We rent packing equipment to food and household-goods plants, where cartons are still stacked by hand at the end of short lines. We need a palletizing cell with a six-axis collaborative arm that serves two pallets and moves from site to site.

1. We take 100 cells a year.
2. The arm is rated for 20 kg at 1700 mm reach. Its tool face is ISO 9409-1-50-4-M6, so that hirers can fit their own tools.
3. Two pallets, 1016 x 1219 x 140 mm, stand side by side with their long sides front to rear. The cell stacks cartons 480 x 200 mm and 370 mm high in three layers, lengthwise or crosswise, out to every corner. A carton must pass over a finished stack.
4. A 6 kg carton swings half a turn within 3 s. Its grip keeps a factor of two in a half-second stop. Heavier cartons may travel more slowly.
5. An emergency stop must not drop the carton.
6. With both pallets in place, the cell fits a floor area 3.4 m wide and 2.1 m deep. Without pallets it weighs at most 550 kg.
7. It is lifted on fork tines of up to 125 x 50 mm, and stands without floor bolts.
8. There is no fence. A person who approaches from any side slows or stops the arm. One pallet is changed while the other is being filled.
9. It runs from one 115 V, 15 A outlet.
10. Everyday controls lie 800 to 1300 mm above the floor.
11. The arm is protected to IP54. Everything below the arm is wiped down daily.
12. The drives' electronics can be changed on site without taking the arm apart.

The designer's answer:

**Where the far carton puts the arm**

The hardest place is the outer corner of a pallet. I leave 970 mm between the pallets. The centre of a lengthwise carton there lies 1401 mm out and 370 mm along, or 1449 mm from an axis at the middle of the pallets' length. The gripper's centre lies 30 mm off the tool axis, so the wrist may have to go out to 1457 mm. With the gripper plumb, the arm reaches 845 + 734 = 1579 mm to the wrist. An axis level with the pallets' front ends would leave more room behind, but the far carton would then be √(1401² + 979²) = 1709 mm away. The arm therefore stands between the pallets, at mid-length.

**One fixed height for three layers**

The wrist centre rides 311 mm above the carton's top: 121 mm of wrist and 190 mm of extension and gripper. For the first layer it is at 821 mm. To carry a carton over a finished stack with 30 mm to spare, it is at 1961 mm. A shoulder at 1359 mm lies near the middle of that range. The horizontal reach is then 1484 mm at the bottom and 1460 mm at the top, both enough with the gripper's offset turned inward.

A lifting column would allow a fourth layer, but it adds an axis and play under the whole arm. Three layers don't need it. I use a 305 x 6.35 mm stainless tube with its top at 1015 mm. Under 740 N m it tilts by ML/EI = 0.05 mrad, or 0.08 mm at full reach.

**Standing without floor bolts**

With 20 kg in the gripper and the arm level, the moment at the shoulder is about 740 N m. Load and gripper alone give 25 × 9.81 × 1.579 = 387 N m; the rest is the estimated weight of the links. Feet inside the 590 mm base would stand about 270 mm from the middle, a static factor of 1.6. Two outriggers carry feet at 440 and 505 mm instead. The tipping line is then 448 mm away: 450 × 9.81 × 0.448 = 1980 N m, a factor of 2.7.

The outriggers also locate the pallets. The front one, 960 mm long, guides them with 5 mm on each side, and the rear one stops them. Two ballast plates of 38 kg each carry the controller; without them the factor would be 2.2. Two box tubes, 152 x 72 mm inside, cross the base for the tines.

**Six joints from four drives**

Each joint is a cartridge with a frameless motor, strain wave reducer, crossed roller bearing, brake and drive board. J1 and J2 share a size, as do J4 and J5. Planetary reducers would bring backlash and leave less room for a central cable tube.

- J1: a half-second stop with 6 kg needs about 230 N m, an estimate. Rated 640.
- J2: 740 N m against 850 rated and 1240 peak. The motor gives 8.2 × 160 × 0.75 = 984 N m, the reducer's mean rating is 1050, and the brake holds 10 × 160 = 1600 N m.
- J3: about 288 N m with 20 kg, which is exactly its rating (2.4 × 160 × 0.75). Peak is 640.
- J4 and J5: gripper and carton ask about 24 N m in the 6 kg stop, against 90.
- J6: about 1 N m to turn the carton, against 37.

J1's output bearing, 140 x 175 mm, takes the 740 N m tilt as a couple of about 4.7 kN across its roller circle. At 100°/s its motor turns at 2000 rpm, within its 2200.

**Links that carry little stress but need stiffness**

The upper arm is a straight 6061 tube, 114 mm outside and 98 mm inside. Bending is about 740,000 / 66,000 = 11 MPa in the plain tube. The forearm has to bow 158 mm sideways around the wrist, so it is cast. At 100 cells a year, sand casting in A356 suits the forearm, the arm base and the six housings. Die-casting tools would serve too few parts, and milling from solid would remove most of the block. The forearm and the housings have walls of about 5.5 mm. Each casting has one core, and stock only at bores and seats.

**Holding the carton**

Sixteen 40 mm cups at 42 N each lie within the 200 mm carton width. The half-second stop from 100°/s gives 1.745 × 1.579 / 0.5 = 5.5 m/s², and the swing itself 4.8 m/s². With the carton's centre 185 mm below the cups, 6 kg loads an outer cup with 9.5 + 5.3 N from tilting and 3.7 N from weight. That is 18.5 N, a factor of 2.3.

One large pump would lose all cups when one is uncovered. Four zones, each with its own pump, valve and sensor, let the controller choose only covered cups and see which zone fails. The pumps sit in the gripper, so no air hose runs through the arm.

**Cabinet, controls and people**

The cabinet is folded from 2 mm 304 sheet, and the base from 6 mm. Laser cutting and bending need no dedicated tools at this volume, and bare stainless bears daily wiping. The controller enters through a full-length side opening, and the switchgear hangs on the opposite wall. The sloping console puts the buttons at about 920 and 940 mm and the top of the pendant's stop button at 1128 mm. The main isolator on the door is at 695 mm, 105 mm too low for daily use. The pendant's power key, at about 1100 mm, therefore switches the controller on and off, and the isolator is kept for repairs. The controller shuts down only with an empty gripper.

A bought safety scanner stands in front of the arm. It switches between left, right and both bays, so one pallet can be changed while the other is filled. Its view has gaps. The arm's base hides the rear, each stack light casts a narrow shadow, and a full stack of 1250 mm stands higher than the scan plane. That plane lies about 1160 mm above the floor, so a person who stoops is under it.

**One harness through hollow joints**

Two 48 V leads and a cable with 24 V and CAN climb the pedestal and pass from board to board through the cable tubes, 24 mm inside on J1 to J3 and 10 mm on the smaller joints. Only the cable goes on to the tool. A harness along the outside would snag on cartons; only a short lead from the tool flange to the gripper is exposed. The gripper's 24 V rail stays live when the emergency stop cuts the drives.

**Assembly and service**

The base, shell and bare door are welded first, then feet, ballast, pedestal, deck and controls are fitted. Each drive is built outside its housing. The wave generator is the last piece of its reducer to go in; brake, encoders and board follow. The arm is joined from the base outward while the harness is threaded. For service, a cap and the tail bracket come off, and two set screws free the encoder collar. Once its plugs and three standoffs are off, the board lifts out; the encoder is zeroed afterwards.

**Check against the brief**

1. 100 a year: met by the chosen processes; no part needs high-volume tooling.
2. 20 kg at 1700 mm: 845 + 734 + 121 = 1700 mm, reach met. The load isn't shown, since the elbow has no continuous margin: with the flange stretched out level it needs about 288 + 25 × 9.81 × 0.121 = 318 N m. J3 needs a stronger motor, or a time limit there, and then the load is to be tested. The tool face is met.
3. Pallets and three layers: met, with 1460 mm of reach at the worst height for 1442 mm with the gripper's offset turned inward, or about 1448 mm with the pallets' play. Turned outward it takes 1457 mm before play, so the controller must keep it inward. The elbow is almost straight there, so the speed at that corner is to be tested.
4. Half turn: 180/100 + 0.5 = 2.3 s, met by calculation. Grip factor 2.3, met. With 7.5 kg at full speed it would be about 1.8, so the controller slows the arm from 6 kg up and keeps the factor at two. At 20 kg, J1 is held to 24°/s: an outer cup then bears 7.6 + 1.0 + 12.3 = 20.9 N, and 42 / 20.9 = 2.0.
5. Carton held in an emergency stop: provided for in the circuit, to be tested. Missed for a mains failure, which isn't covered. A battery must back up the controller and the safety relay for a half-second stop, and then the pumps until the carton is taken off; its size is to be worked out.
6. Floor area: 3002 x 1882 mm over pallets and isolator handle, met. Mass: about 450 kg, met by estimate.
7. Tines: 125 x 50 in 152 x 72 mm, met. Free standing: met, static factor 2.7, and 1980 / 1240 = 1.6 at J2's peak torque with the arm level.
8. No fence: missed at the rear, in the scanner's shadows and for anyone below its plane. Safety scanners near the floor must be added to see every approach past full pallets; their number, places and restart are to be worked out. Each site needs its own safety assessment. Changing one pallet during work: to be tested.
9. Supply: 1700 / 115 = 14.8 A with the 48 V bus at 30 A, an estimate; the controller holds the mean of any minute under 12 A. The bus may give 50 A for 2 s, which draws at least 48 × 50 / 115 = 21 A from the outlet. The controller's input must be limited, or the breaker's trip curve shown to bear this, and then it is to be tested.
10. Control height: met, about 910 to 1128 mm for buttons and pendant, whose power key does the daily switching.
11. IP54: to be tested. Wipe-down surfaces: met by stainless steel, bare or painted. Whether the fan grille and the open rear slots keep out a wet cloth's water isn't shown; their protection is to be specified.
12. Electronics changed on site: met.

Joint travel is limited by the controller alone; there are no hard stops. An overrun could tear the harness, so stops or safety-rated joint limits must be settled before release.

The model that follows doesn't yet contain these, or the changes asked for under points 2, 3, 5, 8, 9 and 11. Please don't hire the cell out until those are made, and tested together with the speed limit under 4, because a carton could fall on someone or the arm could strike a person it hasn't seen.

design.py (build123d, millimetres) builds the pieces and their assembly, and ends with product, the parts list, where each made piece names the folder of its shop programs. Part 1 of 4:

FILE: design.py
"""Two-pallet palletizing cell: a stainless cabinet that carries a six-axis, 20 kg, 1700 mm collaborative arm with a vacuum gripper."""

import math
from collections import namedtuple
from contextlib import contextmanager
from functools import cache
from itertools import groupby
from types import SimpleNamespace as Sizes

from build123d import *


# ---------------------------------------------------------------- the cell (origin on the floor, under the first axis)
PALLET_W, PALLET_L, PALLET_H, PALLET_GAP = 1016, 1219, 140, 970
CARTON = (480, 200, 370)
BASE_W, BASE_FRONT, BASE_REAR, BASE_TOP, BASE_LOW, BASE_T = 590, -1035, 615, 130, 20, 6
STOP_L, STOP_W = 1090, 215  # rear outrigger, which stops the pallets
GUIDE_L, GUIDE_W, GUIDE_TOP, GUIDE_Y = 960, 310, 70, -210  # front outrigger, which guides them
BED_W, BED_L, BED_T = 550, 460, 15
CROSS_W, CROSS_H, CROSS_WALL, CROSS_Y = 60, 40, 3, (-680, 440)
BOSS_D, BOSS_H, FOOT_THREAD = 40, 30, 16
FEET = [(170, -925, BASE_TOP), (440, -325, GUIDE_TOP), (505, 790, BASE_TOP)]  # x to each side, y, top of the sheet over it
FRONT_FOOT_H, FOOT_HEX, FOOT_TIP = 160, (19, 8), (11, 10)  # the front pair is set from inside the cabinet, the others from the outriggers' open ends; hexagons across and high
FORK_W, FORK_H, FORK_WALL, FORK_TOP, FORK_L = 160, 80, 4, 90, BASE_W + 8  # fork pockets, for tines to 125 x 50
FORK_Y, FORK_SPREAD = -175, 650  # they lie evenly about the cell's centre of mass
FORK_PLACES = [FORK_Y + side * FORK_SPREAD / 2 for side in (-1, 1)]
BALLAST_W, BALLAST_L, BALLAST_T, BALLAST_Y, BALLAST_BOLTS = 400, 600, 20, -560, (330, 540)
EYE_Y, EYE_Z, EYE_D = 535, 60, 18  # pallet sensors, which face the rear block of a pallet at its stop
BASE_HOLE_D, BASE_HOLE_Y = 30, 300  # way of their cables
PEDESTAL_D, PEDESTAL_WALL, PEDESTAL_TOP = 305, 6.35, 1015
PEDESTAL_FOOT, PEDESTAL_FOOT_T, PEDESTAL_BOLTS = 400, 15, 340
PEDESTAL_PLATE_T, PEDESTAL_BORE, PEDESTAL_PORT, PEDESTAL_PORT_Z = 19.6, 120, 40, 400
CABINET_W, CABINET_FRONT, CABINET_REAR, DECK_Z, DECK_T, SKIN = 464, -988, 355, 865, 3, 2
RETURN, COVER_DEPTH, COVER_SCREW_Z = 40, 25, (220, 500, 780)
DECK_LIP, DECK_SLOT, DECK_SLOT_AT = 15, (80, 12), (-150, 188)
LUG, LUG_Y, DECK_STUD = 36, (-950, -230, 315), (5, 16)  # the deck is screwed to lugs in the shell
DECK_RING_D, DECK_RING_T, DECK_RING_GRIP = 325, 3, 1.2
DOOR_W, DOOR_H, DOOR_DEPTH, DOOR_Z, DOOR_LAP, DOOR_SWING = 400, 615, 20, 478, 20, 105
HINGE_L, HINGE_D, HINGE_LEAF, HINGE_KNUCKLES = 560, 6, 1.5, 7
ISOLATOR_AT, LATCH_AT, FAN_AT, LOOM_SCREWS, LOOM_Z = (105, 695), (-104, 312), (0, 285), 174, 490
FAN, FAN_DEPTH, FAN_SCREWS = 120, 38, 105
GRILLE, GRILLE_T, LOUVRE, LOUVRE_SLOT, LOUVRE_PITCH = 130, 8, (94, 110, 28), (25, 8), (29, 14)  # the grille's frame, and the louvred box that stands out of it
DOOR_EARTH_AT = (165, 476)
KEEPER_X, KEEPER_W, LATCH_TONGUE, LATCH_PLAY = -140, (140, 60), 45, 0.5  # tab in the door opening that the latch turns behind
PANEL_HOLE, PANEL_KEY, PANEL_KEY_OVER = 22.3, 3.2, 24.1  # IEC 60947-5-1 cut-out for 22 mm operators, and its key notch
ISOLATOR_PEG, ISOLATOR_PEG_AT, LATCH_FLATS, KEY_PLAY = 4, (0, -20), 20, 0.2  # keep the switch and the latch's housing from turning in the door
VENTS, VENT_Z, GLAND_AT = (2, 8), 720, (185, 230)  # rear wall
BACK_L, BACK_H, BACK_T, BACK_Y, BACK_Z, BACK_OFF, RAIL_L = 600, 240, 3, -590, 700, 16, 580
RAIL_W, RAIL_H = 35, 7.5  # EN 60715 top-hat rail
CONTROLLER, CONTROLLER_X, CONTROLLER_SCREWS = (290, 525, 390), 0, (240, 555)
SAFETY_SOCKET = (-50, 235)  # the controller's safety inputs and outputs, on its top
CONSOLE_W, CONSOLE_FRONT, CONSOLE_L, CONSOLE_NOSE, CONSOLE_SLOPE = 270, -965, 310, 40, 31
CONSOLE_BAR, CONSOLE_SCREWS = (20, 6, 260), 220
BUTTON_PITCH, BUTTON_ROWS = 60, (26, 68)  # rows measured up the slope
PENDANT_WAIST = (248, 28, 135)  # width between the bumpers, and where it starts and ends
PENDANT, PENDANT_AT, CRADLE_W, CRADLE_FOOT, CRADLE_LIP, CRADLE_SCREWS = (264, 218, 40), 134, 150, 22, 14, 110
TOWER_X, TOWER_Y, TOWER_D, TOWER_SCREWS = 176, -857, 62, 46
TOWER_HOLE = 20
TOWER_STEPS = (20, 95, 155, 215, 268, 330, 342)  # tops of foot, pole, body, green, amber, red and cap
STAND_W, STAND_L, STAND_H, STAND_Y, STAND_T, SCANNER_SCREWS = 196, 180, 195, -285, 3, (110, 120)
GROMMET_AT, GROMMET_HOLE = (-150, -330), 20
EDGE_BREAK = 0.3  # on the cut edges of pieces that are too large to tumble

# ---------------------------------------------------------------- the arm
SHOULDER_H, UPPER_ARM, FOREARM, FLANGE = 344, 845, 734, 121
SWING, LIFT, DROP = 157.5, 1.5, 49.5
ARM_OFFSET, WRIST_OFFSET = 226, 158  # of the upper arm and of the forearm's end, from the middle plane
J1_SEAM, J2_SEAM, J3_SEAM, J4_SEAM, J5_SEAM, J6_SEAM = 136, 121, 95, 130, 68, 86  # each seam, from the axis that crosses it
ARM_BASE_H = SHOULDER_H - J1_SEAM
ARM_FOOT_D, ARM_FOOT_T, ARM_BOLTS, SCALLOP_W = 280, 22, 250, 30
ARM_FOOT_BORE = 204
ARM_BASE_FLARE = [(133, ARM_FOOT_T), (116, 62), (107.5, 110), (104.5, 160)]  # radius, height
TUBE_D, TUBE_BORE = 114, 98
GAP, BAND_T, WALL, CAP_WALL, CAP_LIP = 1, 1, 5.5, 3, 9  # gap at a seam
MOUTH_DEPTH, REAR_RING, REAR_DEPTH, SHELF = 22, 7, 11, 12
LEAD_IN, SLIP, BOND, PRESS = 0.5, 0.04, 0.05, 0.008  # chamfer, play of a pilot and of a bonded seat, grip of a ball bearing (k5)
SEAT_SLIP, SPIGOT_SLIP = 0.12, 0.1  # play of a drive or a bonded tube end in a casting and of a dowelled pilot, and of a spigot that has one dowel beside it
NIP = 0.2  # a crossed roller bearing's outer ring stands so far out of its seat, and is clamped even if it is 0.12 narrow
FITTED_NIP, LIP_ROOT = 0.01, 0.4  # the inner ring's seat is turned to that ring's measured width, less this; radius at the seat's lip
DRAW, MOTOR_ROW = 0.1, 6.5  # a small motor's radial threads lie so far behind their countersinks, which thus pull it home; their row behind the spline
SKIRT_T, SKIRT_H = 1.5, 2  # centres the clamp ring on the gear housing
GLAND_W, GLAND_H = 1.25, 0.8  # room of an O-ring between two faces, in cords
FLARE, SHIM_T, SEAL_W = 1.8, 0.2, 4  # mouths that the harness passes, friction shim, seals on the rotor shaft
BOARD_T, HEAD_GAP, AIR_GAP, RING_W, COLLAR_H = 1.6, 4, 0.7, 3, 5  # board and encoders, whose rings turn clear over the board's 1210 capacitors
STUD, REAR_PLATE_T, BEARING_W, SPRING_T = 6, 12, 7, 1
TAIL_W, TAIL_H, BRACKET_T, FINGER_W = 4, 15, 8, 6  # tail bearing's width and height over the board, bracket and its arm for the comb
TUBE_ENTRY, TUBE_EDGE, COLLAR_SCREWS = 2, 0.15, (0, 120)  # how far the cable tube goes on into its collar, its broken edges, and the degrees of the collar's set screws
GRIP_SEAT, GRIP_LIP, GRIP_SQUEEZE, COMB = 3, 2, 0.8, (7, 27, 8)  # rubber grip in the bracket's bore and over it, how far it is squeezed, and the rubber comb
BRIDGE = Sizes(w=32, leg=(-52, -42), shelf=(-35.5, -28), neck=3, screws=20, sunk=6, pad=2, gap=1.8)  # heat bridge under a large board, and its pad as cut and as squeezed

# Sockets in which one link takes the next: outside, bore, depth, band, ledge, radial screws (thread, length, count) and their row from the mouth, dowel
TUBE_SOCKET = Sizes(name="Tube", od=134, bore=TUBE_D - 1, depth=45, band=20, ledge=7, screw=(6, 16, 12), row=12, dowel=4)
FOREARM_SOCKET = Sizes(name="Forearm", od=84, bore=70, depth=20, band=13, ledge=7, screw=(4, 12, 6), row=7.5, dowel=3)

# Plugs on a drive board, as (share of its radius, degrees from the branch); on a large board the bus plug stands outside a row of link capacitors
PLUGS = dict(power=(0.76, 135), bus=(0.8, 92), motor=(0.8, 270), brake=(0.8, 317), gauge=(0.84, 205), lamp=(0.86, 222))
# What the two larger and the two smaller drives share; tube_lead is the depth and length of the cone that opens the tube's seal
LARGE = Sizes(name="Large", journals=(50, 40), bearings=(65, 52), tail=(30, 37), seal=58, tube_seal=35, cord=1.5, shaft_bore=30, hub_d=38, flats=36, ring_seat=35, ring_d=54, collar=40, tube=(28, 24), tube_lead=(1.25, 3), screw=4, nose=6,
              brake=Sizes(d=82, h=22, pcd=72, screw=25, watts=8, grams=(620, 90)), posts=93, post_h=30, pillars=73, board_d=104, board_flat=44, pegs=(10.9, -43.9, 3),
              plugs={**PLUGS, "bus": (0.88, 92)}, poles=7.2, onward=Sizes(power=(36, -13), bus=(38, 13)), phase=2.6, notch=12, board_notch=14, pins=5.7, wall=9)
SMALL = Sizes(name="Small", journals=(30, 20), bearings=(42, 32), tail=(17, 23), seal=37, tube_seal=16, cord=1, shaft_bore=14, hub_d=19, flats=17.5, ring_seat=17, ring_d=34, collar=22, tube=(12, 10), tube_lead=(0.5, 2), screw=3, nose=4,
              brake=Sizes(d=58, h=16, pcd=50, screw=20, watts=4, grams=(230, 25)), posts=67, post_h=25, pillars=50, board_d=76, board_flat=29, pegs=(6, -32.4, 1),
              plugs=PLUGS, poles=6.5, onward=Sizes(power=(24, -10), bus=(24.5, 12)), phase=1.8, notch=8, board_notch=12, pins=3, wall=7)


def drive_sizes(**given):
    """One size of drive, with its stations along the axis, measured from the seam into the housing."""
    j = Sizes(**given)
    j.bearing_z = GAP + j.ring_t
    j.bearing_end = j.bearing_z + j.bearing[2]
    j.mouth = j.bearing_end + 4
    j.cup_z = j.bearing_end + j.disc.shoulder + 1
    j.spline_z = j.cup_z + j.gear.cup
    j.spline_end = j.spline_z + j.gear.w
    j.web_end = j.spline_end + 14
    j.stack_z = j.web_end + math.ceil(j.motor.ends) + 1
    j.stack_end = j.stack_z + j.motor.stack
    j.motor_end = j.stack_end + math.ceil(j.motor.ends) + 7
    j.brake_z = j.motor_end + REAR_PLATE_T
    j.brake_end = j.brake_z + j.kit.brake.h
    j.board_z = j.brake_z + j.kit.post_h
    j.board_top = j.board_z + BOARD_T
    j.collar_z = j.board_top + HEAD_GAP + RING_W + COLLAR_H
    j.tube_z, j.tube_end = j.cup_z - 3, j.collar_z + TUBE_ENTRY
    j.bracket_z = j.board_top + TAIL_H
    j.bracket_top = j.bracket_z + BRACKET_T
    j.motor_d = j.motor.od + 2 * j.kit.wall
    j.socket = Sizes(name=j.name, od=j.od, band=j.spigot.depth, **vars(j.spigot))
    return j


# Screws are (thread, length, count, circle); bearings and seals (bore, outside, width)
SHOULDER = drive_sizes(name="Shoulder", kit=LARGE, od=206, ring_t=10, body=178, bearing=(140, 175, 16), seal=(150, 165, 7), bearing_grams=1000, ring_screw=(6, 35, 12, 191), keeper=16, holds=10,
                       spigot=Sizes(bore=190, depth=16, ledge=12, screw=(6, 16, 12), row=8, dowel=5), flange=Sizes(recess=140, floor=13, screw=(8, 35, 12, 124), dowel=8),
                       disc=Sizes(recess=108, depth=5, shoulder=4, hub=76, web=2, corner=1),
                       gear=Sizes(size=50, mean=1050, peak=1400, od=170, w=22, pitch=127, cup=33, boss=80, boss_t=9, bore=40, washer=6, lip=9, screw=(8, 25, 12, 150), cup_screw=(10, 30, 8, 60), grams=(1600, 640, 960)),
                       motor=Sizes(od=115, stack=50, ends=6.5, inside=87, bore=72, rim=2.8, torque=8.2, rpm=2200, screw=(6, 25, 6), grams=(1097, 370, 683)))
ELBOW = drive_sizes(name="Elbow", kit=LARGE, od=164, ring_t=9, body=141, bearing=(100, 140, 16), seal=(112, 128, 6), bearing_grams=830, ring_screw=(5, 35, 12, 151), keeper=12, holds=4,
                    spigot=Sizes(bore=150, depth=14, ledge=12, screw=(5, 16, 12), row=7, dowel=5), flange=Sizes(recess=102, floor=11, screw=(6, 30, 12, 88), dowel=6),
                    disc=Sizes(recess=76, depth=5, shoulder=4, hub=60, web=1.2, corner=1),
                    gear=Sizes(size=40, mean=451, peak=647, od=135, w=17, pitch=101.6, cup=28, boss=64, boss_t=8, bore=32, washer=3, lip=6, screw=(6, 20, 12, 120), cup_screw=(6, 25, 8, 50), grams=(850, 340, 510)),
                    motor=Sizes(od=85, stack=23, ends=5.5, inside=66, bore=54, rim=2.2, torque=2.4, rpm=2700, screw=(5, 25, 6), grams=(291, 170, 175)))
WRIST = drive_sizes(name="Wrist", kit=SMALL, od=114, ring_t=7, body=92, bearing=(60, 90, 13), seal=(68, 80, 5), bearing_grams=300, ring_screw=(4, 30, 8, 102), keeper=10, holds=1.5,
                    spigot=Sizes(bore=102, depth=13, ledge=9, screw=(4, 12, 16), row=7.5, dowel=3), flange=Sizes(recess=61, floor=9, screw=(4, 25, 8, 52), dowel=4),
                    disc=Sizes(recess=44, depth=4, shoulder=3, hub=36, web=1, corner=0.5),
                    gear=Sizes(size=25, mean=108, peak=157, od=85, w=10, pitch=63.5, cup=22, boss=40, boss_t=5, bore=20, washer=2, lip=3, screw=(4, 12, 12, 75), cup_screw=(4, 16, 8, 30), grams=(210, 84, 126)),
                    motor=Sizes(od=70, stack=18, ends=5, inside=51, bore=40, rim=2, torque=1.25, rpm=3000, screw=(3, 10, 6), grams=(161, 110, 113)))
TOOL = drive_sizes(name="Tool", kit=SMALL, od=96, ring_t=7, body=78, bearing=(50, 80, 13), seal=(58, 70, 5), bearing_grams=270, ring_screw=(3, 30, 8, 87), keeper=10, holds=1.5,
                   spigot=Sizes(bore=86, depth=9, ledge=9, screw=(3, 10, 8), row=4.5, dowel=3), flange=Sizes(recess=52, floor=7, screw=(3, 20, 8, 44), dowel=3),
                   disc=Sizes(recess=37, depth=4, shoulder=3, hub=29, web=0.8, corner=0.5),
                   gear=Sizes(size=20, mean=49, peak=82, od=70, w=7.5, pitch=50.8, cup=21.5, boss=32, boss_t=4, bore=16, washer=2, lip=4.5, screw=(3, 10, 12, 62), cup_screw=(3, 12, 8, 24), grams=(130, 56, 84)),
                   motor=Sizes(od=60, stack=10, ends=4.5, inside=43, bore=33, rim=1.8, torque=0.5, rpm=3000, screw=(3, 10, 6), grams=(68, 72, 54)))

# Housings. barrel and cap: (radius, station); branch: its station, its length, and its half width and half height at the root; seam: a ring round the cap, at its first station
TURRET = Sizes(name="Turret", drive=SHOULDER, socket=SHOULDER.socket, barrel=[(103.5, 90), (103, 150), (100, 205), (93, 246)], at=J1_SEAM, reach=J2_SEAM, root=(93, 92), blend=14,
               top=Sizes(d=142, z=280, x=-2, slant=10, ring=(134, 110), ring_t=6))
SHOULDER_HOUSING = Sizes(name="Shoulder", drive=SHOULDER, socket=TUBE_SOCKET, barrel=[(106, 75), (106, 120), (102, 160), (95, 192)], at=ARM_OFFSET - J2_SEAM, reach=155, root=(96, 66), blend=14,
                         cap=[(85, 220), (68, 247), (46, 263), (24, 268)], seam=0.8)
ELBOW_HOUSING = Sizes(name="Elbow", drive=ELBOW, socket=TUBE_SOCKET, barrel=[(83, 75), (81.5, 125), (76, 170), (66, 206)], at=ARM_OFFSET - J3_SEAM, reach=140, root=(72, 61), blend=14,
                      cap=[(59, 221), (48, 233), (34, 240), (18, 242)], seam=0.8)
ROLL_HOUSING = Sizes(name="Roll", drive=WRIST, socket=ELBOW.socket, barrel=[(64, 65), (73, 120), (71, 172), (59, 216)], at=J4_SEAM, reach=J3_SEAM, root=(61, 60), blend=14,
                     cap=[(55, 227), (50, 237), (45, 244), (38, 247)], seam=0.8)
BEND_HOUSING = Sizes(name="Bend", drive=WRIST, socket=FOREARM_SOCKET, barrel=[(62, 58), (66, 92), (65, 125), (60, 152)], at=WRIST_OFFSET - J5_SEAM, reach=84, root=(55, 44), blend=14,
                     cap=[(54, 174), (46, 196), (41, 204), (33, 207)], seam=0.8)
HAND_HOUSING = Sizes(name="Hand", drive=TOOL, socket=WRIST.socket, barrel=[(52, 55), (55, 88), (55, 120), (53, 148)], at=J6_SEAM, reach=J5_SEAM, root=(45, 44), blend=8,
                     cap=[(50, 160), (44, 173), (37, 180), (28, 182)])
FOREARM_L = FOREARM - J4_SEAM - BEND_HOUSING.reach
FOREARM_NECK, BAND_WRAP = 54, 359.5  # bore of the forearm's spigot, and degrees that a band covers
FOREARM_RADII = (57, 55, 51, 48, 46, 45, 44, 43, 42)  # at even steps from the roll joint to the wrist
TUBE_L = UPPER_ARM - SHOULDER_HOUSING.reach - ELBOW_HOUSING.reach + 2 * TUBE_SOCKET.depth
MOTOR_LEADS, BRAKE_LEAD, LAMP_LEADS = 240, 333, 5  # degrees at which the motor's and the brake's leads come up, and the space between the lamp's
LAMP_PITCH = 2.5  # of the lamp's plug, a JST XH
POWER_D, BUS_D, THIN_D, BEND = 3, 3.5, 1.6, 3.3  # a 48 V lead (12 AWG, PTFE), the bus cable, thin leads, and a bend's radius in diameters
# The leads that pass a cable tube: plug and pole, degrees in the tube, place in the comb, how far they arch over the bracket from there, and how far out they pass the motor
PLUS = Sizes(d=POWER_D, colour="red", plug="power", pole=-0.5, lane=215, comb=5.5, rise=5, out=4)
MINUS = Sizes(d=POWER_D, colour="black", plug="power", pole=0.5, lane=130, comb=10, rise=6.5, out=7)
BUS = Sizes(d=BUS_D, colour="violet", plug="bus", pole=0, lane=40, comb=-9, rise=0, out=4)
GAUGE = Sizes(d=THIN_D, colour="white", plug="gauge", pole=0, lane=290)

# ---------------------------------------------------------------- the gripper
TOOL_BOSS, TOOL_PCD, TOOL_PILOT, TOOL_WAIST = 63, 50, 31.5, 88  # ISO 9409-1-50-4-M6
EXTENSION_L, COUPLER_D, COUPLER_T = 91, 84, 12
GRIP_L, GRIP_W, GRIP_H, GRIP_CORNER, GRIP_CHAMFER, GRIP_OFFSET = 264, 184, 45, 12, 5, 30
GRIP_WALL, GRIP_FLOOR, GRIP_POCKET_R, CHANNEL_W, CHANNEL_DEPTH = 3.5, 7, 30, 8, 3
LID_T, CUP_PLATE_T, LID_SCREWS = 5, 8, (248, 168)
GASKET_T, GASKET_GAP, SPACER = 1.5, 1, (5.3, 10)  # the foam as cut and as squeezed, and the washers that stop it there
CUP_D, CUP_PITCH, CUP_H, CUP_THREAD, CUP_THREAD_PITCH = 40, (75, 48), 28, 9.73, 0.907  # G1/8
# Each corner's four cups are a zone with its own pump, vent valve and sensor; the places are those of the zone at +x, +y
PUMP, PUMP_CASE, PUMP_MOTOR = (36, 72, 36), 40, (30, 42)  # over both heads, the crank case between them, the motor; two 29 mm diaphragms at 3 mm stroke and 3300 rpm sweep 13 l/min
PUMP_AT, PUMP_SCREWS, PUMP_PORT = (58, CUP_PITCH[1]), (26, 22), 5
VALVE, VALVE_X, VALVE_PORT_X, VALVE_SCREWS = (32, 15, 20), 19, 9, 9
SENSOR_AT = (24, CUP_PITCH[1] / 2)
MODULE, MODULE_EARS, MODULE_SCREWS = (28, 60, 22), (12, 82, 3), 72  # the gripper's inputs and outputs
VENT_AT, INLET_AT = (-88, 26), (0, 52)

# ---------------------------------------------------------------- metric threads and fasteners
PITCH = {3: 0.5, 4: 0.7, 5: 0.8, 6: 1, 8: 1.25, 10: 1.5, 12: 1.75, 16: 2, CUP_THREAD: CUP_THREAD_PITCH}
CLEAR = {3: 3.4, 4: 4.5, 5: 5.5, 6: 6.6, 8: 9, 10: 11, 12: 13.5}
HEAD = {3: 5.5, 4: 7, 5: 8.5, 6: 10, 8: 13, 10: 16, 12: 18}  # ISO 4762
KEY = {3: 2.5, 4: 3, 5: 4, 6: 5, 8: 6, 10: 8, 12: 10}
NUT = {4: (7, 3.2), 16: (24, 8)}  # across flats, height
WELD_NUT = (10, 16, 10, 26.5)  # thread, across flats, height, flange
LOCK_NUT = {4: (7, 5), 5: (8, 6.2), 8: (13, 9.2)}  # ISO 10511
SINK, PROUD = 0.4, 0.1  # a countersunk head lies under a curved face, and its hole starts over it

LOW, HIGH = (Align.CENTER, Align.CENTER, Align.MIN), (Align.CENTER, Align.CENTER, Align.MAX)
FLIP = Rot(180, 0, 0)
X, Y, Z = Vector(1, 0, 0), Vector(0, 1, 0), Vector(0, 0, 1)
# spots: where the holes start, z pointing out of the metal. kind: drill, tap, tap through, ream, spot (flat bottom) or sink (for the thread "head"). fine: a pitch that isn't the coarse one;
# under: how much deeper a reamed hole is drilled
Holes = namedtuple("Holes", "spots kind d depth head fine under", defaults=[0, 0, 1])


def polar(radius, degrees, z=0):
    return Vector(radius * math.cos(math.radians(degrees)), radius * math.sin(math.radians(degrees)), z)


def circle_of(count, circle, z, facing=1, start=0):
    """Spots on a bolt circle, facing up or down."""
    return [Pos(polar(circle / 2, start + 360 * k / count, z)) * (FLIP if facing < 0 else Pos()) for k in range(count)]


def round_about(count, radius, z):
    """Spots on a barrel, facing out."""
    return [Rot(0, 0, 360 * (k + 0.5) / count) * Pos(radius, 0, z) * Rot(0, 90, 0) for k in range(count)]


def corners(size, z=0, at=(0, 0), facing=1):
    """Spots at the corners of a rectangle."""
    return [Pos(at[0] + i * size[0] / 2, at[1] + k * size[1] / 2, z) * (FLIP if facing < 0 else Pos()) for i in (-1, 1) for k in (-1, 1)]


def moved(place, holes):
    return [h._replace(spots=[place * s for s in h.spots]) for h in holes]


def tap_drill(d, fine=0):
    return round((d - (fine or PITCH[d])) * 20) / 20


def tapped(spots, d, engaged):
    """Blind threads for screws that go in so far."""
    return Holes(spots, "tap", d, math.ceil(2 * (engaged + 1.5 * PITCH[d])) / 2)


def drilled_depth(h):
    return h.depth + (math.ceil(4 * PITCH[h.d]) / 2 if h.kind == "tap" else h.under)


def cut_holes(holes):
    """Cuts sets of holes into the piece that is being built."""
    for h in holes:
        with Locations(*h.spots):
            Cylinder(h.d / 2, h.depth, align=HIGH, mode=Mode.SUBTRACT)
            if h.kind in ("tap", "ream"):
                Cylinder(tap_drill(h.d) / 2 if h.kind == "tap" else h.d / 2 - 0.1, drilled_depth(h), align=HIGH, mode=Mode.SUBTRACT)
            if h.kind == "sink":
                top = 1.12 * h.head + SINK + PROUD + BAND_T
                with Locations((0, 0, BAND_T)):  # the cutter's cone goes on past the edge of a band's rebate
                    Cone(h.d / 2, top, top - h.d / 2, align=HIGH, mode=Mode.SUBTRACT)


def steps(outside, inside, flare=None):
    """Half section of a turned piece, as (radius, z). Both lists run z, diameter, z, diameter ... z. Every outer corner gets a lead-in; the one at flare, a wide one."""
    def side(row):
        return [(row[k] / 2, row[k + e]) for k in range(1, len(row), 2) for e in (-1, 1)]

    points, out = [Vector(p) for p in side(outside) + side(inside)[::-1]], []
    for a, b, c in zip(points[-1:] + points, points, points[1:] + points[:1]):
        lead = FLARE if (2 * b.X, b.Y) == flare else min(LEAD_IN, 0.3 * (a - b).length, 0.3 * (c - b).length)
        convex = (b - a).cross(c - b).Z > 0 and b.X > 0
        out += [b + (a - b).normalized() * lead, b + (c - b).normalized() * lead] if convex else [b]
    return [(round(p.X, 3), round(p.Y, 3)) for p in out]


def half_section(points):
    with BuildSketch(Plane.XZ) as sketch:
        Polygon(*points, align=None)
    return sketch.sketch


def flowing(curve, back):
    """Half section whose outside is a smooth curve, closed by straight lines."""
    with BuildSketch(Plane.XZ) as sketch:
        with BuildLine():
            Spline(*curve)
            Polyline(curve[-1], *back, curve[0])
        make_face()
    return sketch.sketch


def outer_radius(t):
    """Of a bend: sheet takes one thickness inside, plate two."""
    return 2 * t if t <= 3 else 3 * t


def folded(plane, outline, t):
    """Section of a bent sheet: outline is its outer face, with the metal on its left."""
    points = [Vector(p) for p in outline]
    ways = [(b - a).normalized() for a, b in zip(points, points[1:])]
    lefts = [Vector(-w.Y, w.X) for w in ways]
    inner = [p + (a + b) * (t / (1 + a.dot(b))) for p, a, b in zip(points, lefts[:1] + lefts, lefts + lefts[-1:])]
    with BuildSketch(plane) as sketch:
        Polygon(*[(p.X, p.Y) for p in points + inner[::-1]], align=None)
        for p, q, a, b in zip(points[1:], inner[1:], ways, ways[1:]):
            for corner, radius in zip((p, q) if a.cross(b).Z > 0 else (q, p), (outer_radius(t), outer_radius(t) - t)):
                fillet(sketch.vertices().sort_by_distance(corner)[0], radius)
    return sketch.sketch


def cut_edges(sheet, t):
    """The edges in which the two sides of a sheet meet its cut faces, which are one thickness wide."""
    cuts = [f for f in sheet.faces() if f.area < 0.501 * t * sum(e.length for e in f.edges())]
    borders = [e for f in cuts for e in f.edges()]
    return [e for f in sheet.faces() if f not in cuts for e in f.edges() if e in borders]


def break_edges(edges, size):
    """Deburrs the piece that is being built. With size 0 it stays as the laser leaves it, which gives its flat pattern."""
    if size:
        chamfer(edges, size)


def eased(share):
    return share * share * (3 - 2 * share)


# ================================================================ a drive's made pieces (z from the seam into the housing)
def half_pitch(screws):
    return 180 / screws[2]


def counterbore(d):
    return Sizes(d=HEAD[d] + 1, depth=d + 0.5)


def clamp_ring_section(j):
    end = j.bearing_z + SKIRT_H
    return steps([GAP, j.od, end], [GAP, j.seal[1], GAP + j.seal[2], j.seal[1] - 3, j.bearing_z, j.od - 2 * SKIRT_T, end])


def clamp_ring_holes(j):
    d, _, count, circle = j.ring_screw
    spots = circle_of(count, circle, GAP, -1) + circle_of(2, circle, GAP, -1, half_pitch(j.ring_screw))
    return [Holes(spots, "drill", CLEAR[d], j.ring_t), Holes(spots, "spot", counterbore(d).d, counterbore(d).depth)]


def make_clamp_ring(j):
    """The bright ring at each seam: it bears on the output bearing's outer ring and carries the output seal, which its skirt centres."""
    with BuildPart() as ring:
        revolve(half_section(clamp_ring_section(j)), Axis.Z)
        cut_holes(clamp_ring_holes(j))
    return ring.part


def spline_ring(j):
    """The O-ring at each face of the circular spline: its bore, and the diameter and depth of its room."""
    bore = math.ceil(j.gear.pitch + 2)
    return Sizes(bore=bore, d=bore + 2 * GLAND_W * j.kit.cord, depth=GLAND_H * j.kit.cord)


def gear_housing_section(j):
    """A small motor is as wide as the spline's screw circle, so there the spline's seat goes on as a sleeve that holds the motor too."""
    g, front, cord, ring = j.gear, j.bearing_z + NIP, j.kit.cord, spline_ring(j)
    cavity, end = g.screw[3] + HEAD[g.screw[0]] + 1.5, j.spline_z + 3 if j.kit is LARGE else j.web_end - 1
    return steps([front, j.od - 2 * SKIRT_T - SLIP, front + SKIRT_H, j.od, j.mouth, j.body - SEAT_SLIP, j.mouth + 10, j.body - 1, end],
                 [front, j.bearing[1] + 2 * GLAND_W * cord, j.bearing_z + GLAND_H * cord, j.bearing[1], j.bearing_end, cavity, j.spline_z - g.lip, g.pitch + 2,
                  j.spline_z - ring.depth, ring.d, j.spline_z, g.od + SLIP, end])


def motor_screws(j, z, facing=1):
    """A large motor is screwed to the circular spline from behind, between the spline's own screws."""
    return circle_of(j.motor.screw[2], j.gear.screw[3], z, facing, half_pitch(j.gear.screw))


def sleeve_screws(j, radius, behind=0):
    """A small motor is screwed through the gear housing's sleeve."""
    return round_about(j.motor.screw[2], radius, j.spline_end + MOTOR_ROW + behind)


def sleeve_head_radius(j):
    return (j.body - 1) / 2 - SINK + DRAW


def housing_dowel(j, facing, z=None):
    return circle_of(1, j.ring_screw[3], z or j.mouth, facing, 90 + half_pitch(j.ring_screw))


def gear_housing_holes(j):
    (d, _, count, circle), g, front = j.ring_screw, j.gear, j.bearing_z + NIP
    radial, outside = j.motor.screw[0], (j.body - 1) / 2 + PROUD
    sleeve = Holes(sleeve_screws(j, outside), "sink", CLEAR[radial], outside - g.od / 2 + 1, radial)
    return [Holes(circle_of(count, circle, front, -1), "drill", CLEAR[d], j.mouth - front),
            tapped(circle_of(2, circle, front, -1, half_pitch(j.ring_screw)), d, j.keeper - j.ring_t + counterbore(d).depth),
            Holes(circle_of(g.screw[2], g.screw[3], j.spline_z), "drill", CLEAR[g.screw[0]], g.lip),
            Holes(housing_dowel(j, -1, front), "ream", j.spigot.dowel, j.mouth - front)] + [sleeve] * (j.kit is SMALL)


def make_gear_housing(j):
    """Holds the output bearing and the circular spline in line, and centres the drive in its housing."""
    with BuildPart() as housing:
        revolve(half_section(gear_housing_section(j)), Axis.Z)
        cut_holes(gear_housing_holes(j))
    return housing.part


def motor_housing_section(j):
    m, k, ring = j.motor, j.kit, spline_ring(j)
    outside, pilot = ([j.spline_end - 3, j.body - 1], [j.spline_end - 3, j.gear.od + SLIP]) if k is LARGE else ([j.spline_end, j.gear.od], [])
    return steps([*outside, j.web_end, j.motor_d, j.motor_end],
                 [*pilot, j.spline_end, ring.d, j.spline_end + ring.depth, j.gear.pitch + 2, j.spline_end + 2, k.seal, j.web_end - BEARING_W, k.bearings[0], j.web_end,
                  m.od - 2 * m.rim + 2, j.stack_z, m.od + BOND, j.motor_end])


def rear_screws(j, z):
    return circle_of(4, j.motor.od + j.kit.wall, z, 1, 45)


def motor_housing_holes(j):
    d, length, _ = j.motor.screw
    if j.kit is LARGE:
        front = Holes(motor_screws(j, j.spline_end, -1), "drill", CLEAR[d], j.web_end - j.spline_end)
    else:
        front = tapped(sleeve_screws(j, j.gear.od / 2, DRAW), d, length - sleeve_head_radius(j) + j.gear.od / 2)
    return [front, tapped(rear_screws(j, j.motor_end), j.kit.screw, 20 - REAR_PLATE_T)]


def make_motor_housing(j):
    """Seats the stator, the front rotor bearing and the grease seal. Its screws are reached with the output side shut, so the wave generator goes in last."""
    with BuildPart() as housing:
        revolve(half_section(motor_housing_section(j)), Axis.Z)
        cut_holes(motor_housing_holes(j))
    return housing.part


def rear_plate_section(j):
    front = j.motor_end - 2
    return steps([front, j.motor.od, j.motor_end, j.motor_d, j.brake_z], [front, j.kit.bearings[1], front + BEARING_W + SPRING_T, j.kit.bearings[1] - 5, j.brake_z])


def posts(kit, z):
    return circle_of(3, kit.posts, z, 1, 60)


def brake_screws(kit, z):
    return circle_of(3, kit.brake.pcd, z, 1, 90)


def bridge_screws(z):
    return [Pos(side * BRIDGE.screws / 2, sum(BRIDGE.leg) / 2, z) for side in (-1, 1)]


def lead_radii(j):
    """Where the motor's leads leave its windings, and where they pass the board's edge."""
    return j.motor.od / 2 - j.motor.rim - j.kit.phase, j.kit.board_d / 2 - j.kit.phase


def rear_plate_holes(j):
    k = j.kit
    return [Holes(rear_screws(j, j.brake_z), "drill", CLEAR[k.screw], REAR_PLATE_T), tapped(posts(k, j.brake_z), k.screw, STUD),
            tapped(brake_screws(k, j.brake_z), k.screw, k.brake.screw - k.brake.h + counterbore(k.screw).depth)] + [tapped(bridge_screws(j.brake_z), 3, 5)] * (k is LARGE)


def make_rear_plate(j):
    """Closes the motor, and carries the rear bearing, the brake and the board's posts. The motor's leads are laid into its notch, plug and all."""
    with BuildPart() as plate:
        revolve(half_section(rear_plate_section(j)), Axis.Z)
        with BuildSketch(Plane.XY.offset(j.brake_z)):
            SlotCenterPoint(polar(j.motor_d / 2, MOTOR_LEADS), polar(min(lead_radii(j)), MOTOR_LEADS), j.kit.notch)
        extrude(amount=-2 * REAR_PLATE_T, mode=Mode.SUBTRACT)
        cut_holes(rear_plate_holes(j))
    return plate.part


BRIDGE_UNDER, BRIDGE_TOP = LARGE.brake.h + 1, LARGE.post_h - BRIDGE.gap
BRIDGE_NECK = BRIDGE_UNDER + BRIDGE.neck


def heat_bridge_holes():
    spots = bridge_screws(BRIDGE_NECK)
    return [Holes(spots, "drill", CLEAR[3], BRIDGE_NECK), Holes(spots, "spot", counterbore(3).d, BRIDGE.sunk)]


def make_heat_bridge():
    """Stands on the rear plate and reaches over the brake to under the board's transistors, whose heat it takes through a soft pad. Its step clears the motor socket's pins."""
    (back, leg), (step, front) = BRIDGE.leg, BRIDGE.shelf
    with BuildPart() as bridge:
        with BuildSketch(Plane.YZ):
            Polygon((back, 0), (leg, 0), (leg, BRIDGE_UNDER), (front, BRIDGE_UNDER), (front, BRIDGE_TOP), (step, BRIDGE_TOP), (step, BRIDGE_NECK), (back, BRIDGE_NECK), align=None)
        extrude(amount=BRIDGE.w / 2, both=True)
        cut_holes(heat_bridge_holes())
    return bridge.part


def rotor_shaft_section(j):
    k, nose, end = j.kit, j.spline_z + j.kit.nose, j.board_z - HEAD_GAP
    return steps([nose, k.journals[0] + PRESS, j.web_end, k.journals[0] + 3, j.web_end + 2, j.motor.bore + 5, j.stack_z, j.motor.bore - BOND, j.stack_end, k.journals[1] + 3, j.motor_end - 2,
                  k.journals[1] + PRESS, j.brake_z + 1, k.hub_d - SLIP, j.brake_end + 1, k.ring_seat - BOND, end], [nose, k.tube_seal, nose + SEAL_W, k.shaft_bore, end])


def cam_screws(kit, z):
    return circle_of(4, (kit.journals[0] + kit.tube_seal) / 2, z, -1, 45)


def rotor_shaft_holes(j):
    return [tapped(cam_screws(j.kit, j.spline_z + j.kit.nose), j.kit.screw, 6)]


def make_rotor_shaft(j):
    """Hollow shaft: wave generator on its nose and a seal in it, rotor in the middle, two flats for the brake, encoder ring at its tail."""
    k = j.kit
    with BuildPart() as shaft:
        revolve(half_section(rotor_shaft_section(j)), Axis.Z)
        with Locations(*[(0, side * (k.flats / 2 + 2), j.brake_z + 1) for side in (-1, 1)]):
            Box(k.hub_d, 4, k.brake.h, align=LOW, mode=Mode.SUBTRACT)
        cut_holes(rotor_shaft_holes(j))
    return shaft.part


def disc_lip(j):
    return j.bearing_end - FITTED_NIP


def torque_disc_section(j):
    face = j.cup_z - SHIM_T
    return steps([j.bearing_z, j.bearing[0], disc_lip(j), j.seal[0], j.cup_z - 1, j.disc.hub, face], [j.bearing_z, j.disc.recess, j.bearing_z + j.disc.depth, j.gear.bore, face])


def flange_dowels(j, z):
    """Three of four places, so that the flange fits one way only. They alone would carry the peak torque, at 180 MPa of shear or less."""
    return circle_of(4, j.flange.screw[3], z, -1, half_pitch(j.flange.screw))[:3]


def flange_dowel_holes(j):
    """They go right through the flange, so that it is reamed in one go with its torque disc. The two are numbered, and stay a pair."""
    return Holes(flange_dowels(j, -j.flange.floor), "ream", j.flange.dowel, j.flange.floor + j.bearing_z)


def disc_dowel_holes(j):
    return Holes(flange_dowels(j, j.bearing_z), "ream", j.flange.dowel, j.flange.dowel + 1, under=0.4)


def torque_disc_holes(j):
    cup, rim, face = j.gear.cup_screw, j.flange.screw, j.cup_z - SHIM_T
    return [Holes(circle_of(cup[2], cup[3], face), "tap through", cup[0], face - j.bearing_z - j.disc.depth),
            tapped(circle_of(rim[2], rim[3], j.bearing_z, -1), rim[0], rim[1] - j.flange.floor - j.bearing_z)]


def web_top(j):
    return j.bearing_z + j.disc.depth + j.disc.web


def make_torque_disc(j):
    """The joint's torque sensor. The flexspline touches only its hub, and all torque passes to the rim through the thin web under the groove,
    which strains by 650 to 870 millionths at rated torque. The web carries the gauge ring, and keeps the grease in."""
    with BuildPart() as disc:
        with BuildSketch(Plane.XZ) as section:
            Polygon(*torque_disc_section(j), align=None)
            fillet(section.vertices().sort_by_distance((j.bearing[0] / 2, disc_lip(j)))[0], LIP_ROOT)
        revolve(axis=Axis.Z)
        with BuildSketch(Plane.XZ) as groove:
            with Locations((j.disc.hub / 2, web_top(j))):
                Rectangle((j.disc.recess - j.disc.hub) / 2, j.cup_z - web_top(j), align=(Align.MIN, Align.MIN))
            fillet(groove.vertices().group_by(Axis.Y)[0], j.disc.corner)
        revolve(axis=Axis.Z, mode=Mode.SUBTRACT)
        cut_holes([*torque_disc_holes(j), disc_dowel_holes(j)])
    return disc.part


def tube_hub_section(j):
    g, (outside, inside) = j.gear, j.kit.tube
    seat, mouth = j.cup_z + g.boss_t, j.tube_z - 3
    return steps([mouth, g.bore - SLIP, seat, g.boss, seat + g.washer], [mouth, inside, j.tube_z, outside + BOND, seat + g.washer], (inside, mouth))


def tube_hub_holes(j):
    g = j.gear
    return [Holes(circle_of(g.cup_screw[2], g.cup_screw[3], j.cup_z + g.boss_t + g.washer), "drill", CLEAR[g.cup_screw[0]], g.washer)]


def make_tube_hub(j):
    """Washer ring and pilot of the flexspline; it also holds the cable tube, and its flared mouth leads the harness in."""
    with BuildPart() as hub:
        revolve(half_section(tube_hub_section(j)), Axis.Z)
        cut_holes(tube_hub_holes(j))
    return hub.part


def cable_tube_section(j):
    (outside, inside), (depth, length), low, high, edge = (d / 2 for d in j.kit.tube), j.kit.tube_lead, j.tube_z, j.tube_end, TUBE_EDGE
    return [(outside - 2 * edge, low), (outside, low + 2 * edge), (outside, high - length), (outside - depth, high),
            (inside + edge, high), (inside, high - edge), (inside, low + edge), (inside + edge, low)]


def make_cable_tube(j):
    """Keeps the harness off the rotor, and brings the output's angle back to the board. It is the shaft of the rotor's inner seal:
    hardened and ground from end to end, with no flat, and with a long cone on the end that the lip meets first."""
    with BuildPart() as tube:
        revolve(half_section(cable_tube_section(j)), Axis.Z)
    return tube.part


def collar_section(kit):
    (outside, inside), shoulder = kit.tube, TAIL_H - HEAD_GAP - RING_W - COLLAR_H
    top = shoulder + TAIL_W + LEAD_IN
    return steps([-COLLAR_H - RING_W, kit.ring_seat - BOND, -COLLAR_H, kit.collar, shoulder - 1, kit.tail[0] + 2.5, shoulder, kit.tail[0] + PRESS, top],
                 [-COLLAR_H - RING_W, outside + SLIP, TUBE_ENTRY, inside, top], (inside, top))


def collar_screws(radius):
    return [Rot(0, 0, angle) * Pos(radius, 0, -COLLAR_H / 2) * Rot(0, 90, 0) for angle in COLLAR_SCREWS]


def collar_holes(kit):
    return [Holes(collar_screws(kit.collar / 2), "tap through", 3, (kit.collar - kit.tube[0]) / 2 + 0.5)]


def make_collar(kit):
    """Sits on the cable tube's end, and carries the output encoder's ring and, just behind it, the tail bearing. It comes off by two set screws, so that the board can be changed;
    at 0.5 N m they strain the tube's full, hardened wall to a third of its yield."""
    with BuildPart() as collar:
        revolve(half_section(collar_section(kit)), Axis.Z)
        cut_holes(collar_holes(kit))
    return collar.part


def pillars(kit, z):
    return circle_of(3, kit.pillars, z, 1, 60)


def bracket_holes(kit):
    return [Holes(posts(kit, BRACKET_T), "sink", CLEAR[kit.screw], BRACKET_T, kit.screw), Holes(pillars(kit, BRACKET_T), "tap through", kit.screw, BRACKET_T)]


def make_tail_bracket(kit, stock=0):
    """Holds the tail bearing and the harness's grip in its bore, the comb on its finger, and the cap. Countersunk screws centre it on the board's posts."""
    with BuildPart() as bracket:
        with BuildSketch() as outline:
            Circle(kit.tail[1] / 2 + 4)
            with PolarLocations(kit.posts / 4, 3, 60):
                Rectangle(kit.posts / 2, 2 * kit.screw + 2)
            with Locations(*posts(kit, 0)):
                Circle(1.5 * kit.screw + 0.5)
            Rectangle(kit.board_flat + 1 + COMB[0], FINGER_W, align=(Align.MIN, Align.CENTER))
            fillet(outline.vertices().sort_by_distance((0, 0, 0))[:8], 2)
            Circle(kit.tail[1] / 2 - stock, mode=Mode.SUBTRACT)
        extrude(amount=BRACKET_T)
        if not stock:
            Cone(kit.tail[1] / 2 + LEAD_IN, kit.tail[1] / 2, LEAD_IN, align=LOW, mode=Mode.SUBTRACT)
            cut_holes(bracket_holes(kit))
    return bracket.part


def output_flange_section(j):
    s, pilot = j.spigot, j.bearing_z + 2.5
    return steps([-s.depth, s.bore - SPIGOT_SLIP, 0, j.seal[0], j.bearing_z, j.disc.recess - SEAT_SLIP, pilot], [-s.depth, j.flange.recess, -j.flange.floor, j.disc.recess - 6, pilot])


def seam_screws(socket, radius):
    """Radial screws of a socket whose mouth is at z = 0 and whose floor is below."""
    return round_about(socket.screw[2], radius, -socket.row)


def screw_head_radius(socket):
    return socket.od / 2 - BAND_T - SINK


def spigot_threads(socket):
    d, length, _ = socket.screw
    return tapped(seam_screws(socket, socket.bore / 2), d, length - screw_head_radius(socket) + socket.bore / 2)


def socket_dowel(socket, facing):
    return circle_of(1, socket.bore - socket.ledge, -socket.depth, facing, 90)


def dowel_hole(socket, facing):
    return Holes(socket_dowel(socket, facing), "ream", socket.dowel, socket.dowel + 1)


def output_flange_holes(j):
    d, _, count, circle = j.flange.screw
    return [Holes(circle_of(count, circle, -j.flange.floor, -1), "drill", CLEAR[d], j.flange.floor + j.bearing_z), dowel_hole(j.socket, -1), spigot_threads(j.socket)]


def make_output_flange(j):
    """Seats on the torque disc, to which it is dowelled, and keeps the output bearing's inner ring by the fitted nip alone.
    Its rim is the spigot for the next link. It is hard anodised, for the seal that runs on its neck."""
    with BuildPart() as flange:
        revolve(half_section(output_flange_section(j)), Axis.Z)
        cut_holes([*output_flange_holes(j), flange_dowel_holes(j)])
    return flange.part


def board_notch(kit):
    """Middle of the notch in which the motor's leads pass the board."""
    return polar(kit.board_d / 2 + 1.5, MOTOR_LEADS)


def make_drive_board(kit):
    with BuildPart() as board:
        with BuildSketch():
            Circle(kit.board_d / 2)
            with Locations((kit.board_flat, 0)):
                Rectangle(kit.board_d, kit.board_d, align=(Align.MIN, Align.CENTER), mode=Mode.SUBTRACT)
            Circle(kit.tube[0] / 2 + 1, mode=Mode.SUBTRACT)
            with Locations(board_notch(kit)):
                Circle(kit.board_notch / 2, mode=Mode.SUBTRACT)
            with Locations(*posts(kit, 0)):
                Circle(kit.screw / 2 + 0.15, mode=Mode.SUBTRACT)
            x, y, d = kit.pegs  # of the motor's socket
            with Locations((-x, y), (x, y)):
                Circle(d / 2, mode=Mode.SUBTRACT)
        extrude(amount=BOARD_T)
    return board.part


# ================================================================ a drive's bought pieces
@cache
def make_ring(bore, outside, width):
    """A plain ring on z = 0: a washer, an encoder's ring, a gauge ring, a wave spring."""
    with BuildPart() as ring:
        revolve(half_section(steps([0, outside, width], [0, bore, width])), Axis.Z)
    return ring.part


@cache
def make_race(bore, outside, width, outer):
    land, track, lip = (bore + share * (outside - bore) for share in (0.3, 0.18, 0.7))
    a, b = 0.3 * width, 0.7 * width
    with BuildPart() as race:
        if outer:
            revolve(half_section(steps([0, outside, width], [0, lip, 0.8, land + 0.2, a + 0.02, track + 0.04, b - 0.02, land + 0.2, width - 0.8, lip, width])), Axis.Z)
        else:
            revolve(half_section(steps([0, land, a, track, b, land, width], [0, bore, width])), Axis.Z)
    return race.part


@cache
def make_lip_seal(bore, outside, width):
    r, wall = bore / 2, 0.3 * (outside - bore) / 2
    with BuildPart() as seal:
        revolve(half_section([(r + 0.6, 0), (outside / 2 - LEAD_IN, 0), (outside / 2, LEAD_IN), (outside / 2, width - LEAD_IN), (outside / 2 - LEAD_IN, width), (outside / 2 - wall, width), (outside / 2 - wall, 1.2),
                              (r + wall + 0.3, 1.2), (r + wall, width - 0.6), (r + 0.4, width - 0.6), (r, width - 1.4)]), Axis.Z)
    return seal.part


def spline_threads(j):
    """Tapped through, for its own screws and for a large motor's."""
    d, _, count, circle = j.gear.screw
    return [Holes(circle_of(count, circle, j.spline_end), "tap through", d, j.gear.w)] + [Holes(motor_screws(j, j.spline_end), "tap through", j.motor.screw[0], j.gear.w)] * (j.kit is LARGE)


def make_circular_spline(j):
    g = j.gear
    with BuildPart() as spline:
        revolve(half_section(steps([j.spline_z, g.od, j.spline_end], [j.spline_z, g.pitch + 0.2, j.spline_end])), Axis.Z)
        cut_holes(spline_threads(j))
    return spline.part

def make_flexspline(j):
    g, z = j.gear, j.cup_z
    r, t = g.pitch / 2 - 0.3, 0.012 * g.pitch
    with BuildPart() as cup:
        revolve(half_section([(g.bore / 2, z), (g.boss / 2, z), (g.boss / 2, z + t / 2), (r - 4 * t, z + t / 2), (r - t / 2, z + 4 * t), (r - t / 2, j.spline_z - t), (r, j.spline_z), (r, j.spline_end),
                              (r - 1.5 * t, j.spline_end), (r - 1.5 * t, z + 4.5 * t), (r - 4.5 * t, z + 1.5 * t), (g.boss / 2, z + 1.5 * t), (g.boss / 2, z + g.boss_t),
                              (g.bore / 2 + LEAD_IN, z + g.boss_t), (g.bore / 2, z + g.boss_t - LEAD_IN)]), Axis.Z)
        cut_holes([Holes(circle_of(g.cup_screw[2], g.cup_screw[3], z + g.boss_t), "drill", CLEAR[g.cup_screw[0]], g.boss_t)])
    return cup.part


def make_friction_shim(j):
    """Diamond-coated foil under the flexspline: without it the eight screws would slip at peak torque."""
    g = j.gear
    with BuildPart() as shim:
        with BuildSketch(Plane.XY.offset(j.cup_z)):
            Circle(j.disc.hub / 2)
            Circle(g.bore / 2 + 0.1, mode=Mode.SUBTRACT)
            with PolarLocations(g.cup_screw[3] / 2, g.cup_screw[2]):
                Circle(CLEAR[g.cup_screw[0]] / 2, mode=Mode.SUBTRACT)
        extrude(amount=-SHIM_T)
    return shim.part


def make_wave_generator(j):
    g, k = j.gear, j.kit
    with BuildPart() as cam:
        revolve(half_section(steps([j.spline_z, 0.964 * g.pitch - 1, j.spline_end], [j.spline_z, k.shaft_bore, j.spline_z + k.nose, k.journals[0] + SLIP, j.spline_end])), Axis.Z)
        with BuildSketch(Plane.XY.offset(j.spline_z)):  # gap between the races of its thin bearing
            Circle(0.44 * g.pitch)
            Circle(0.39 * g.pitch, mode=Mode.SUBTRACT)
        extrude(amount=g.w / 4, mode=Mode.SUBTRACT)
        cut_holes([Holes(cam_screws(k, j.spline_z), "drill", CLEAR[k.screw], k.nose)])
    return cam.part


def make_stator(j):
    m = j.motor
    with BuildPart() as stack:
        revolve(half_section(steps([j.stack_z, m.od, j.stack_end], [j.stack_z, m.inside, j.stack_end])), Axis.Z)
    return stack.part


def make_windings(j):
    m = j.motor
    with BuildPart() as windings:
        for z in (j.stack_z - m.ends, j.stack_end):
            revolve(half_section(steps([z, m.od - 2 * m.rim, z + m.ends], [z, m.inside + 2.6, z + m.ends])), Axis.Z)
    return windings.part


def make_rotor(j):
    m = j.motor
    with BuildPart() as rotor:
        revolve(half_section(steps([j.stack_z, m.inside - 1.2, j.stack_end], [j.stack_z, m.bore, j.stack_end])), Axis.Z)
    return rotor.part


def make_brake(kit):
    """Friction plate, armature, springs and coil as one body."""
    b, sunk = kit.brake, counterbore(kit.screw)
    with BuildPart() as brake:
        revolve(half_section(steps([0, b.d, b.h], [0, kit.hub_d + 8, 2.8, b.pcd - 8, 6.2, kit.hub_d + 8, b.h])), Axis.Z)
        cut_holes([Holes(brake_screws(kit, b.h), "drill", CLEAR[kit.screw], b.h), Holes(brake_screws(kit, b.h), "spot", sunk.d, sunk.depth)])
    return brake.part


def make_brake_disc(kit):
    b = kit.brake
    with BuildPart() as disc:
        revolve(half_section(steps([1, kit.hub_d + 6, 3, b.pcd - 10, 6, kit.hub_d + 6, b.h + 1], [1, kit.hub_d, b.h + 1])), Axis.Z)
        with BuildSketch(Plane.XY.offset(1 + LEAD_IN)):  # the flats in its bore
            Circle(kit.hub_d / 2 + 1)
            Rectangle(2 * kit.hub_d, kit.flats + 0.06, mode=Mode.SUBTRACT)
        extrude(amount=b.h - 2 * LEAD_IN)
    return disc.part


def make_gap_pad():
    with BuildPart() as pad:
        with Locations((0, sum(BRIDGE.shelf) / 2, BRIDGE_TOP)):
            Box(BRIDGE.w, BRIDGE.shelf[1] - BRIDGE.shelf[0], BRIDGE.pad, align=LOW)
    return pad.part


def lane(kit, lead):
    return polar((kit.tube[1] - lead.d) / 2 - 0.6, lead.lane)


def make_harness_grip(kit):
    with BuildPart() as grip:
        Cylinder(kit.tail[1] / 2 + 2, GRIP_LIP, align=LOW)
        Cylinder(kit.tail[1] / 2 + GRIP_SQUEEZE, GRIP_SEAT, align=HIGH)
        cut_holes([Holes([Pos(lane(kit, lead) + GRIP_LIP * Z)], "drill", lead.d, GRIP_LIP + GRIP_SEAT) for lead in (PLUS, MINUS, BUS, GAUGE)])
    return grip.part


def comb_x(kit):
    return kit.board_flat + 1 + COMB[0] / 2


def make_comb():
    with BuildPart() as comb:
        with BuildSketch():
            SlotOverall(COMB[1], COMB[0], rotation=90)
        extrude(amount=-COMB[2])
        cut_holes([Holes([Pos(0, lead.comb)], "drill", lead.d, COMB[2]) for lead in (PLUS, MINUS, BUS)])
    return comb.part


def make_read_head():
    with BuildPart() as head:
        Box(6, 9, HEAD_GAP - AIR_GAP, align=LOW)
    return head.part


@cache
def make_post(d, height):
    """Hexagon standoff, male and female."""
    with BuildPart() as post:
        with BuildSketch():
            RegularPolygon(HEAD[d] / 2, 6, major_radius=False)
        extrude(amount=height)
        Cylinder(d / 2, STUD, align=HIGH)
        with Locations((0, 0, height)):
            Cylinder(d / 2, STUD + 3, align=HIGH, mode=Mode.SUBTRACT)
    return post.part


# ================================================================ standard fasteners
def hexagon(across, z):
    with BuildSketch(Plane.XY.offset(z)) as sketch:
        RegularPolygon(across / 2, 6, major_radius=False)
    return sketch.sketch


@cache
def make_screw(standard, d, length):
    tip = min(0.12 * d, 0.6)
    shank = [(0, -length), (d / 2 - tip, -length), (d / 2, tip - length)]
    heads = {"ISO4762": [(d / 2, 0), (HEAD[d] / 2, 0), (HEAD[d] / 2, 0.9 * d), (0.45 * HEAD[d], d), (0, d)],
             "ISO7380": [(d / 2, 0), (0.9 * d, 0), (0.9 * d, 0.08 * d), (0.78 * d, 0.3 * d), (0.45 * d, 0.55 * d), (0, 0.55 * d)],
             "ISO10642": [(d / 2, -0.62 * d), (1.12 * d, 0), (0, 0)]}
    with BuildPart() as screw:
        revolve(half_section(shank + heads[standard]), Axis.Z)
        key, deep = (KEY[d], 0.55 * d) if standard == "ISO4762" else (0.8 * KEY[d], 0.35 * d)
        extrude(hexagon(key, heads[standard][-1][1]), -deep, mode=Mode.SUBTRACT)
    return screw.part


@cache
def make_set_screw(d, length):
    with BuildPart() as screw:
        Cylinder(d / 2, length, align=HIGH)
        chamfer(screw.edges().sort_by(Axis.Z)[0], 0.12 * d)
        extrude(hexagon(d / 2, 0), -0.65 * d, mode=Mode.SUBTRACT)
    return screw.part


@cache
def make_nut(d, across, height, crown=0):
    """crown: the round part that holds a lock nut's nylon ring."""
    with BuildPart() as nut:
        extrude(hexagon(across, 0), height - crown)
        Cylinder(0.48 * across, height, align=LOW)
        Cylinder(d / 2, height, align=LOW, mode=Mode.SUBTRACT)
    return nut.part


def make_weld_nut():
    d, across, height, flange = WELD_NUT
    with BuildPart() as nut:
        extrude(hexagon(across, 0), height)
        Cylinder(flange / 2, 0.2 * d, align=LOW)
        Cylinder(d / 2, height, align=LOW, mode=Mode.SUBTRACT)
    return nut.part


@cache
def make_dowel(d, length):
    with BuildPart() as dowel:
        Cylinder(d / 2, length, align=LOW)
        chamfer(dowel.edges().filter_by(GeomType.CIRCLE), d / 10)
    return dowel.part


def make_o_ring(bore, cord):
    with BuildPart() as ring:
        Torus((bore + cord) / 2, cord / 2)
    return ring.part


# ================================================================ the arm's links
def socket_cut(socket):
    """What is machined out for a socket whose mouth is at z = 0: the bore with its lead-in, and the rebate for the band."""
    r, band = socket.bore / 2, socket.od / 2 - BAND_T
    return (half_section([(0, -socket.depth), (r, -socket.depth), (r, -LEAD_IN), (r + LEAD_IN, 0), (0, 0)]),
            half_section([(band, -socket.band), (band + 4, -socket.band), (band + 4, 0), (band, 0)]))


def socket_throat(s, stock):
    """Half section of the core in a socket: the way past the ledge, and the bore less its stock."""
    ledge, bore, start = s.bore / 2 - s.ledge, s.bore / 2 - stock, -s.depth - SHELF
    floor = [(bore - 2, stock - s.depth), (bore - 0.6, stock - s.depth + 0.6), (bore, stock - s.depth + 2)] if stock else [(bore, -s.depth)]
    return half_section([(0, start - 6), (ledge - 6, start - 6), (ledge - 1.8, start - 4.2), (ledge, start + 0.5), (ledge, stock - s.depth), *floor, (bore, 0), (0, 0)])


def socket_holes(socket):
    d, outside = socket.screw[0], socket.od / 2 - BAND_T + PROUD
    screws = Holes(seam_screws(socket, outside), "sink", CLEAR[d], outside - socket.bore / 2 + 1, d)
    return [screws, dowel_hole(socket, 1)]


def cut_socket(socket, place):
    """Machines a socket into the piece that is being built."""
    for cut in socket_cut(socket):
        revolve(place * cut, Axis.Z.located(place), mode=Mode.SUBTRACT)
    cut_holes(moved(place, socket_holes(socket)))


def socket_place(h):
    return Pos(h.reach, 0, h.at) * Rot(0, 90, 0)


def barrel_curve(h):
    return [(h.drive.od / 2, h.drive.mouth), *h.barrel]


def rear_bore(h):
    return 2 * (h.barrel[-1][0] - REAR_RING)


def branch_sections(h, length, root, end):
    """Oval sections that ease from the barrel's axis to a round end."""
    sections = []
    for k in range(7):
        with BuildSketch(Plane.YZ.offset(length * k / 6)) as section:
            with Locations((0, h.at)):
                Ellipse(*[half + (end - half) * eased(min(k / 5, 1)) + 0.01 * n for n, half in enumerate(root)])
        sections.append(section.sketch)
    return sections


def crease(builder):
    """The edges in which a lofted branch meets its barrel."""
    barrel, branch = ([e for f in builder.faces().filter_by(kind) for e in f.edges()] for kind in (GeomType.REVOLUTION, GeomType.BSPLINE))
    return [e for e in barrel if e in branch]


def housing_skin(h):
    """The outer body of a joint's housing: a swelling barrel, and a branch that blends into it."""
    curve = barrel_curve(h)
    with BuildPart() as skin:
        revolve(Rot(0, 0, 180) * flowing(curve, [(0, curve[-1][1]), (0, curve[0][1])]), Axis.Z)
        loft(branch_sections(h, h.reach, h.root, h.socket.od / 2))
        fillet(crease(skin), h.blend)
    return skin.part


def housing_room(h, stock=0):
    """The hollow that the core forms; stock narrows it at the three bores."""
    j, s, curve = h.drive, h.socket, barrel_curve(h)
    front, rear, mouth, back = j.mouth + MOUTH_DEPTH, curve[-1][1], j.body / 2 - stock, rear_bore(h) / 2 - stock
    outside = Edge.make_spline([Vector(p) for p in curve])
    wall = [(p.X - WALL, p.Y) for p in (outside @ (k / 8) for k in range(9)) if front + 8 < p.Y < rear - REAR_DEPTH - 6]
    floor, ledge = h.reach - s.depth, s.bore / 2 - s.ledge
    with BuildPart() as room:
        revolve(Rot(0, 0, 180) * flowing(wall, [(back + stock, rear - REAR_DEPTH)] * bool(stock) + [(back, rear - REAR_DEPTH), (back, rear), (0, rear), (0, j.mouth), (mouth, j.mouth), (mouth, front)]
                                         + [(mouth + stock, front)] * bool(stock)), Axis.Z)
        loft(branch_sections(h, floor - SHELF + 2, [half - WALL - 1 for half in h.root], min(ledge - 0.8, h.root[1] - WALL + 2)))
        revolve(socket_place(h) * socket_throat(s, stock), Axis.Z.located(socket_place(h)))
    return room.part


def housing_holes(h):
    j = h.drive
    d, length, count, circle = j.ring_screw
    return [tapped(circle_of(count, circle, j.mouth, -1), d, length - j.mouth + GAP + counterbore(d).depth), Holes(housing_dowel(j, -1), "ream", j.spigot.dowel, j.spigot.dowel + 1)]


def make_housing(h):
    """A cast joint housing: the drive goes in at its mouth, the cap closes its rear, and its branch is the socket for the next piece."""
    j, rear = h.drive, h.barrel[-1][1]
    with BuildPart() as housing:
        add(housing_skin(h))
        add(housing_room(h), mode=Mode.SUBTRACT)
        with Locations((0, 0, j.mouth)):
            Cone(j.body / 2 + LEAD_IN, j.body / 2 - LEAD_IN, 2 * LEAD_IN, align=LOW, mode=Mode.SUBTRACT)
        with Locations((0, 0, rear)):
            Cone(rear_bore(h) / 2 - 1, rear_bore(h) / 2 + 1, 2, align=HIGH, mode=Mode.SUBTRACT)
        cut_socket(h.socket, socket_place(h))
        cut_holes(housing_holes(h))
    return housing.part


CAP_CORD, CAP_SQUEEZE, CAP_GROOVE, CAP_FLOOR = 3, 0.6, 4, 4  # O-ring in the cap's lip, its groove's width, and the floor under its screws


def cap_groove(h):
    return Sizes(d=rear_bore(h) - 2 * (CAP_CORD - CAP_SQUEEZE), z=h.barrel[-1][1] - CAP_LIP / 2 - 0.5)


def top_plane(h):
    return Plane(Pos(h.top.x, 0, h.top.z) * Rot(0, -h.top.slant, 0))
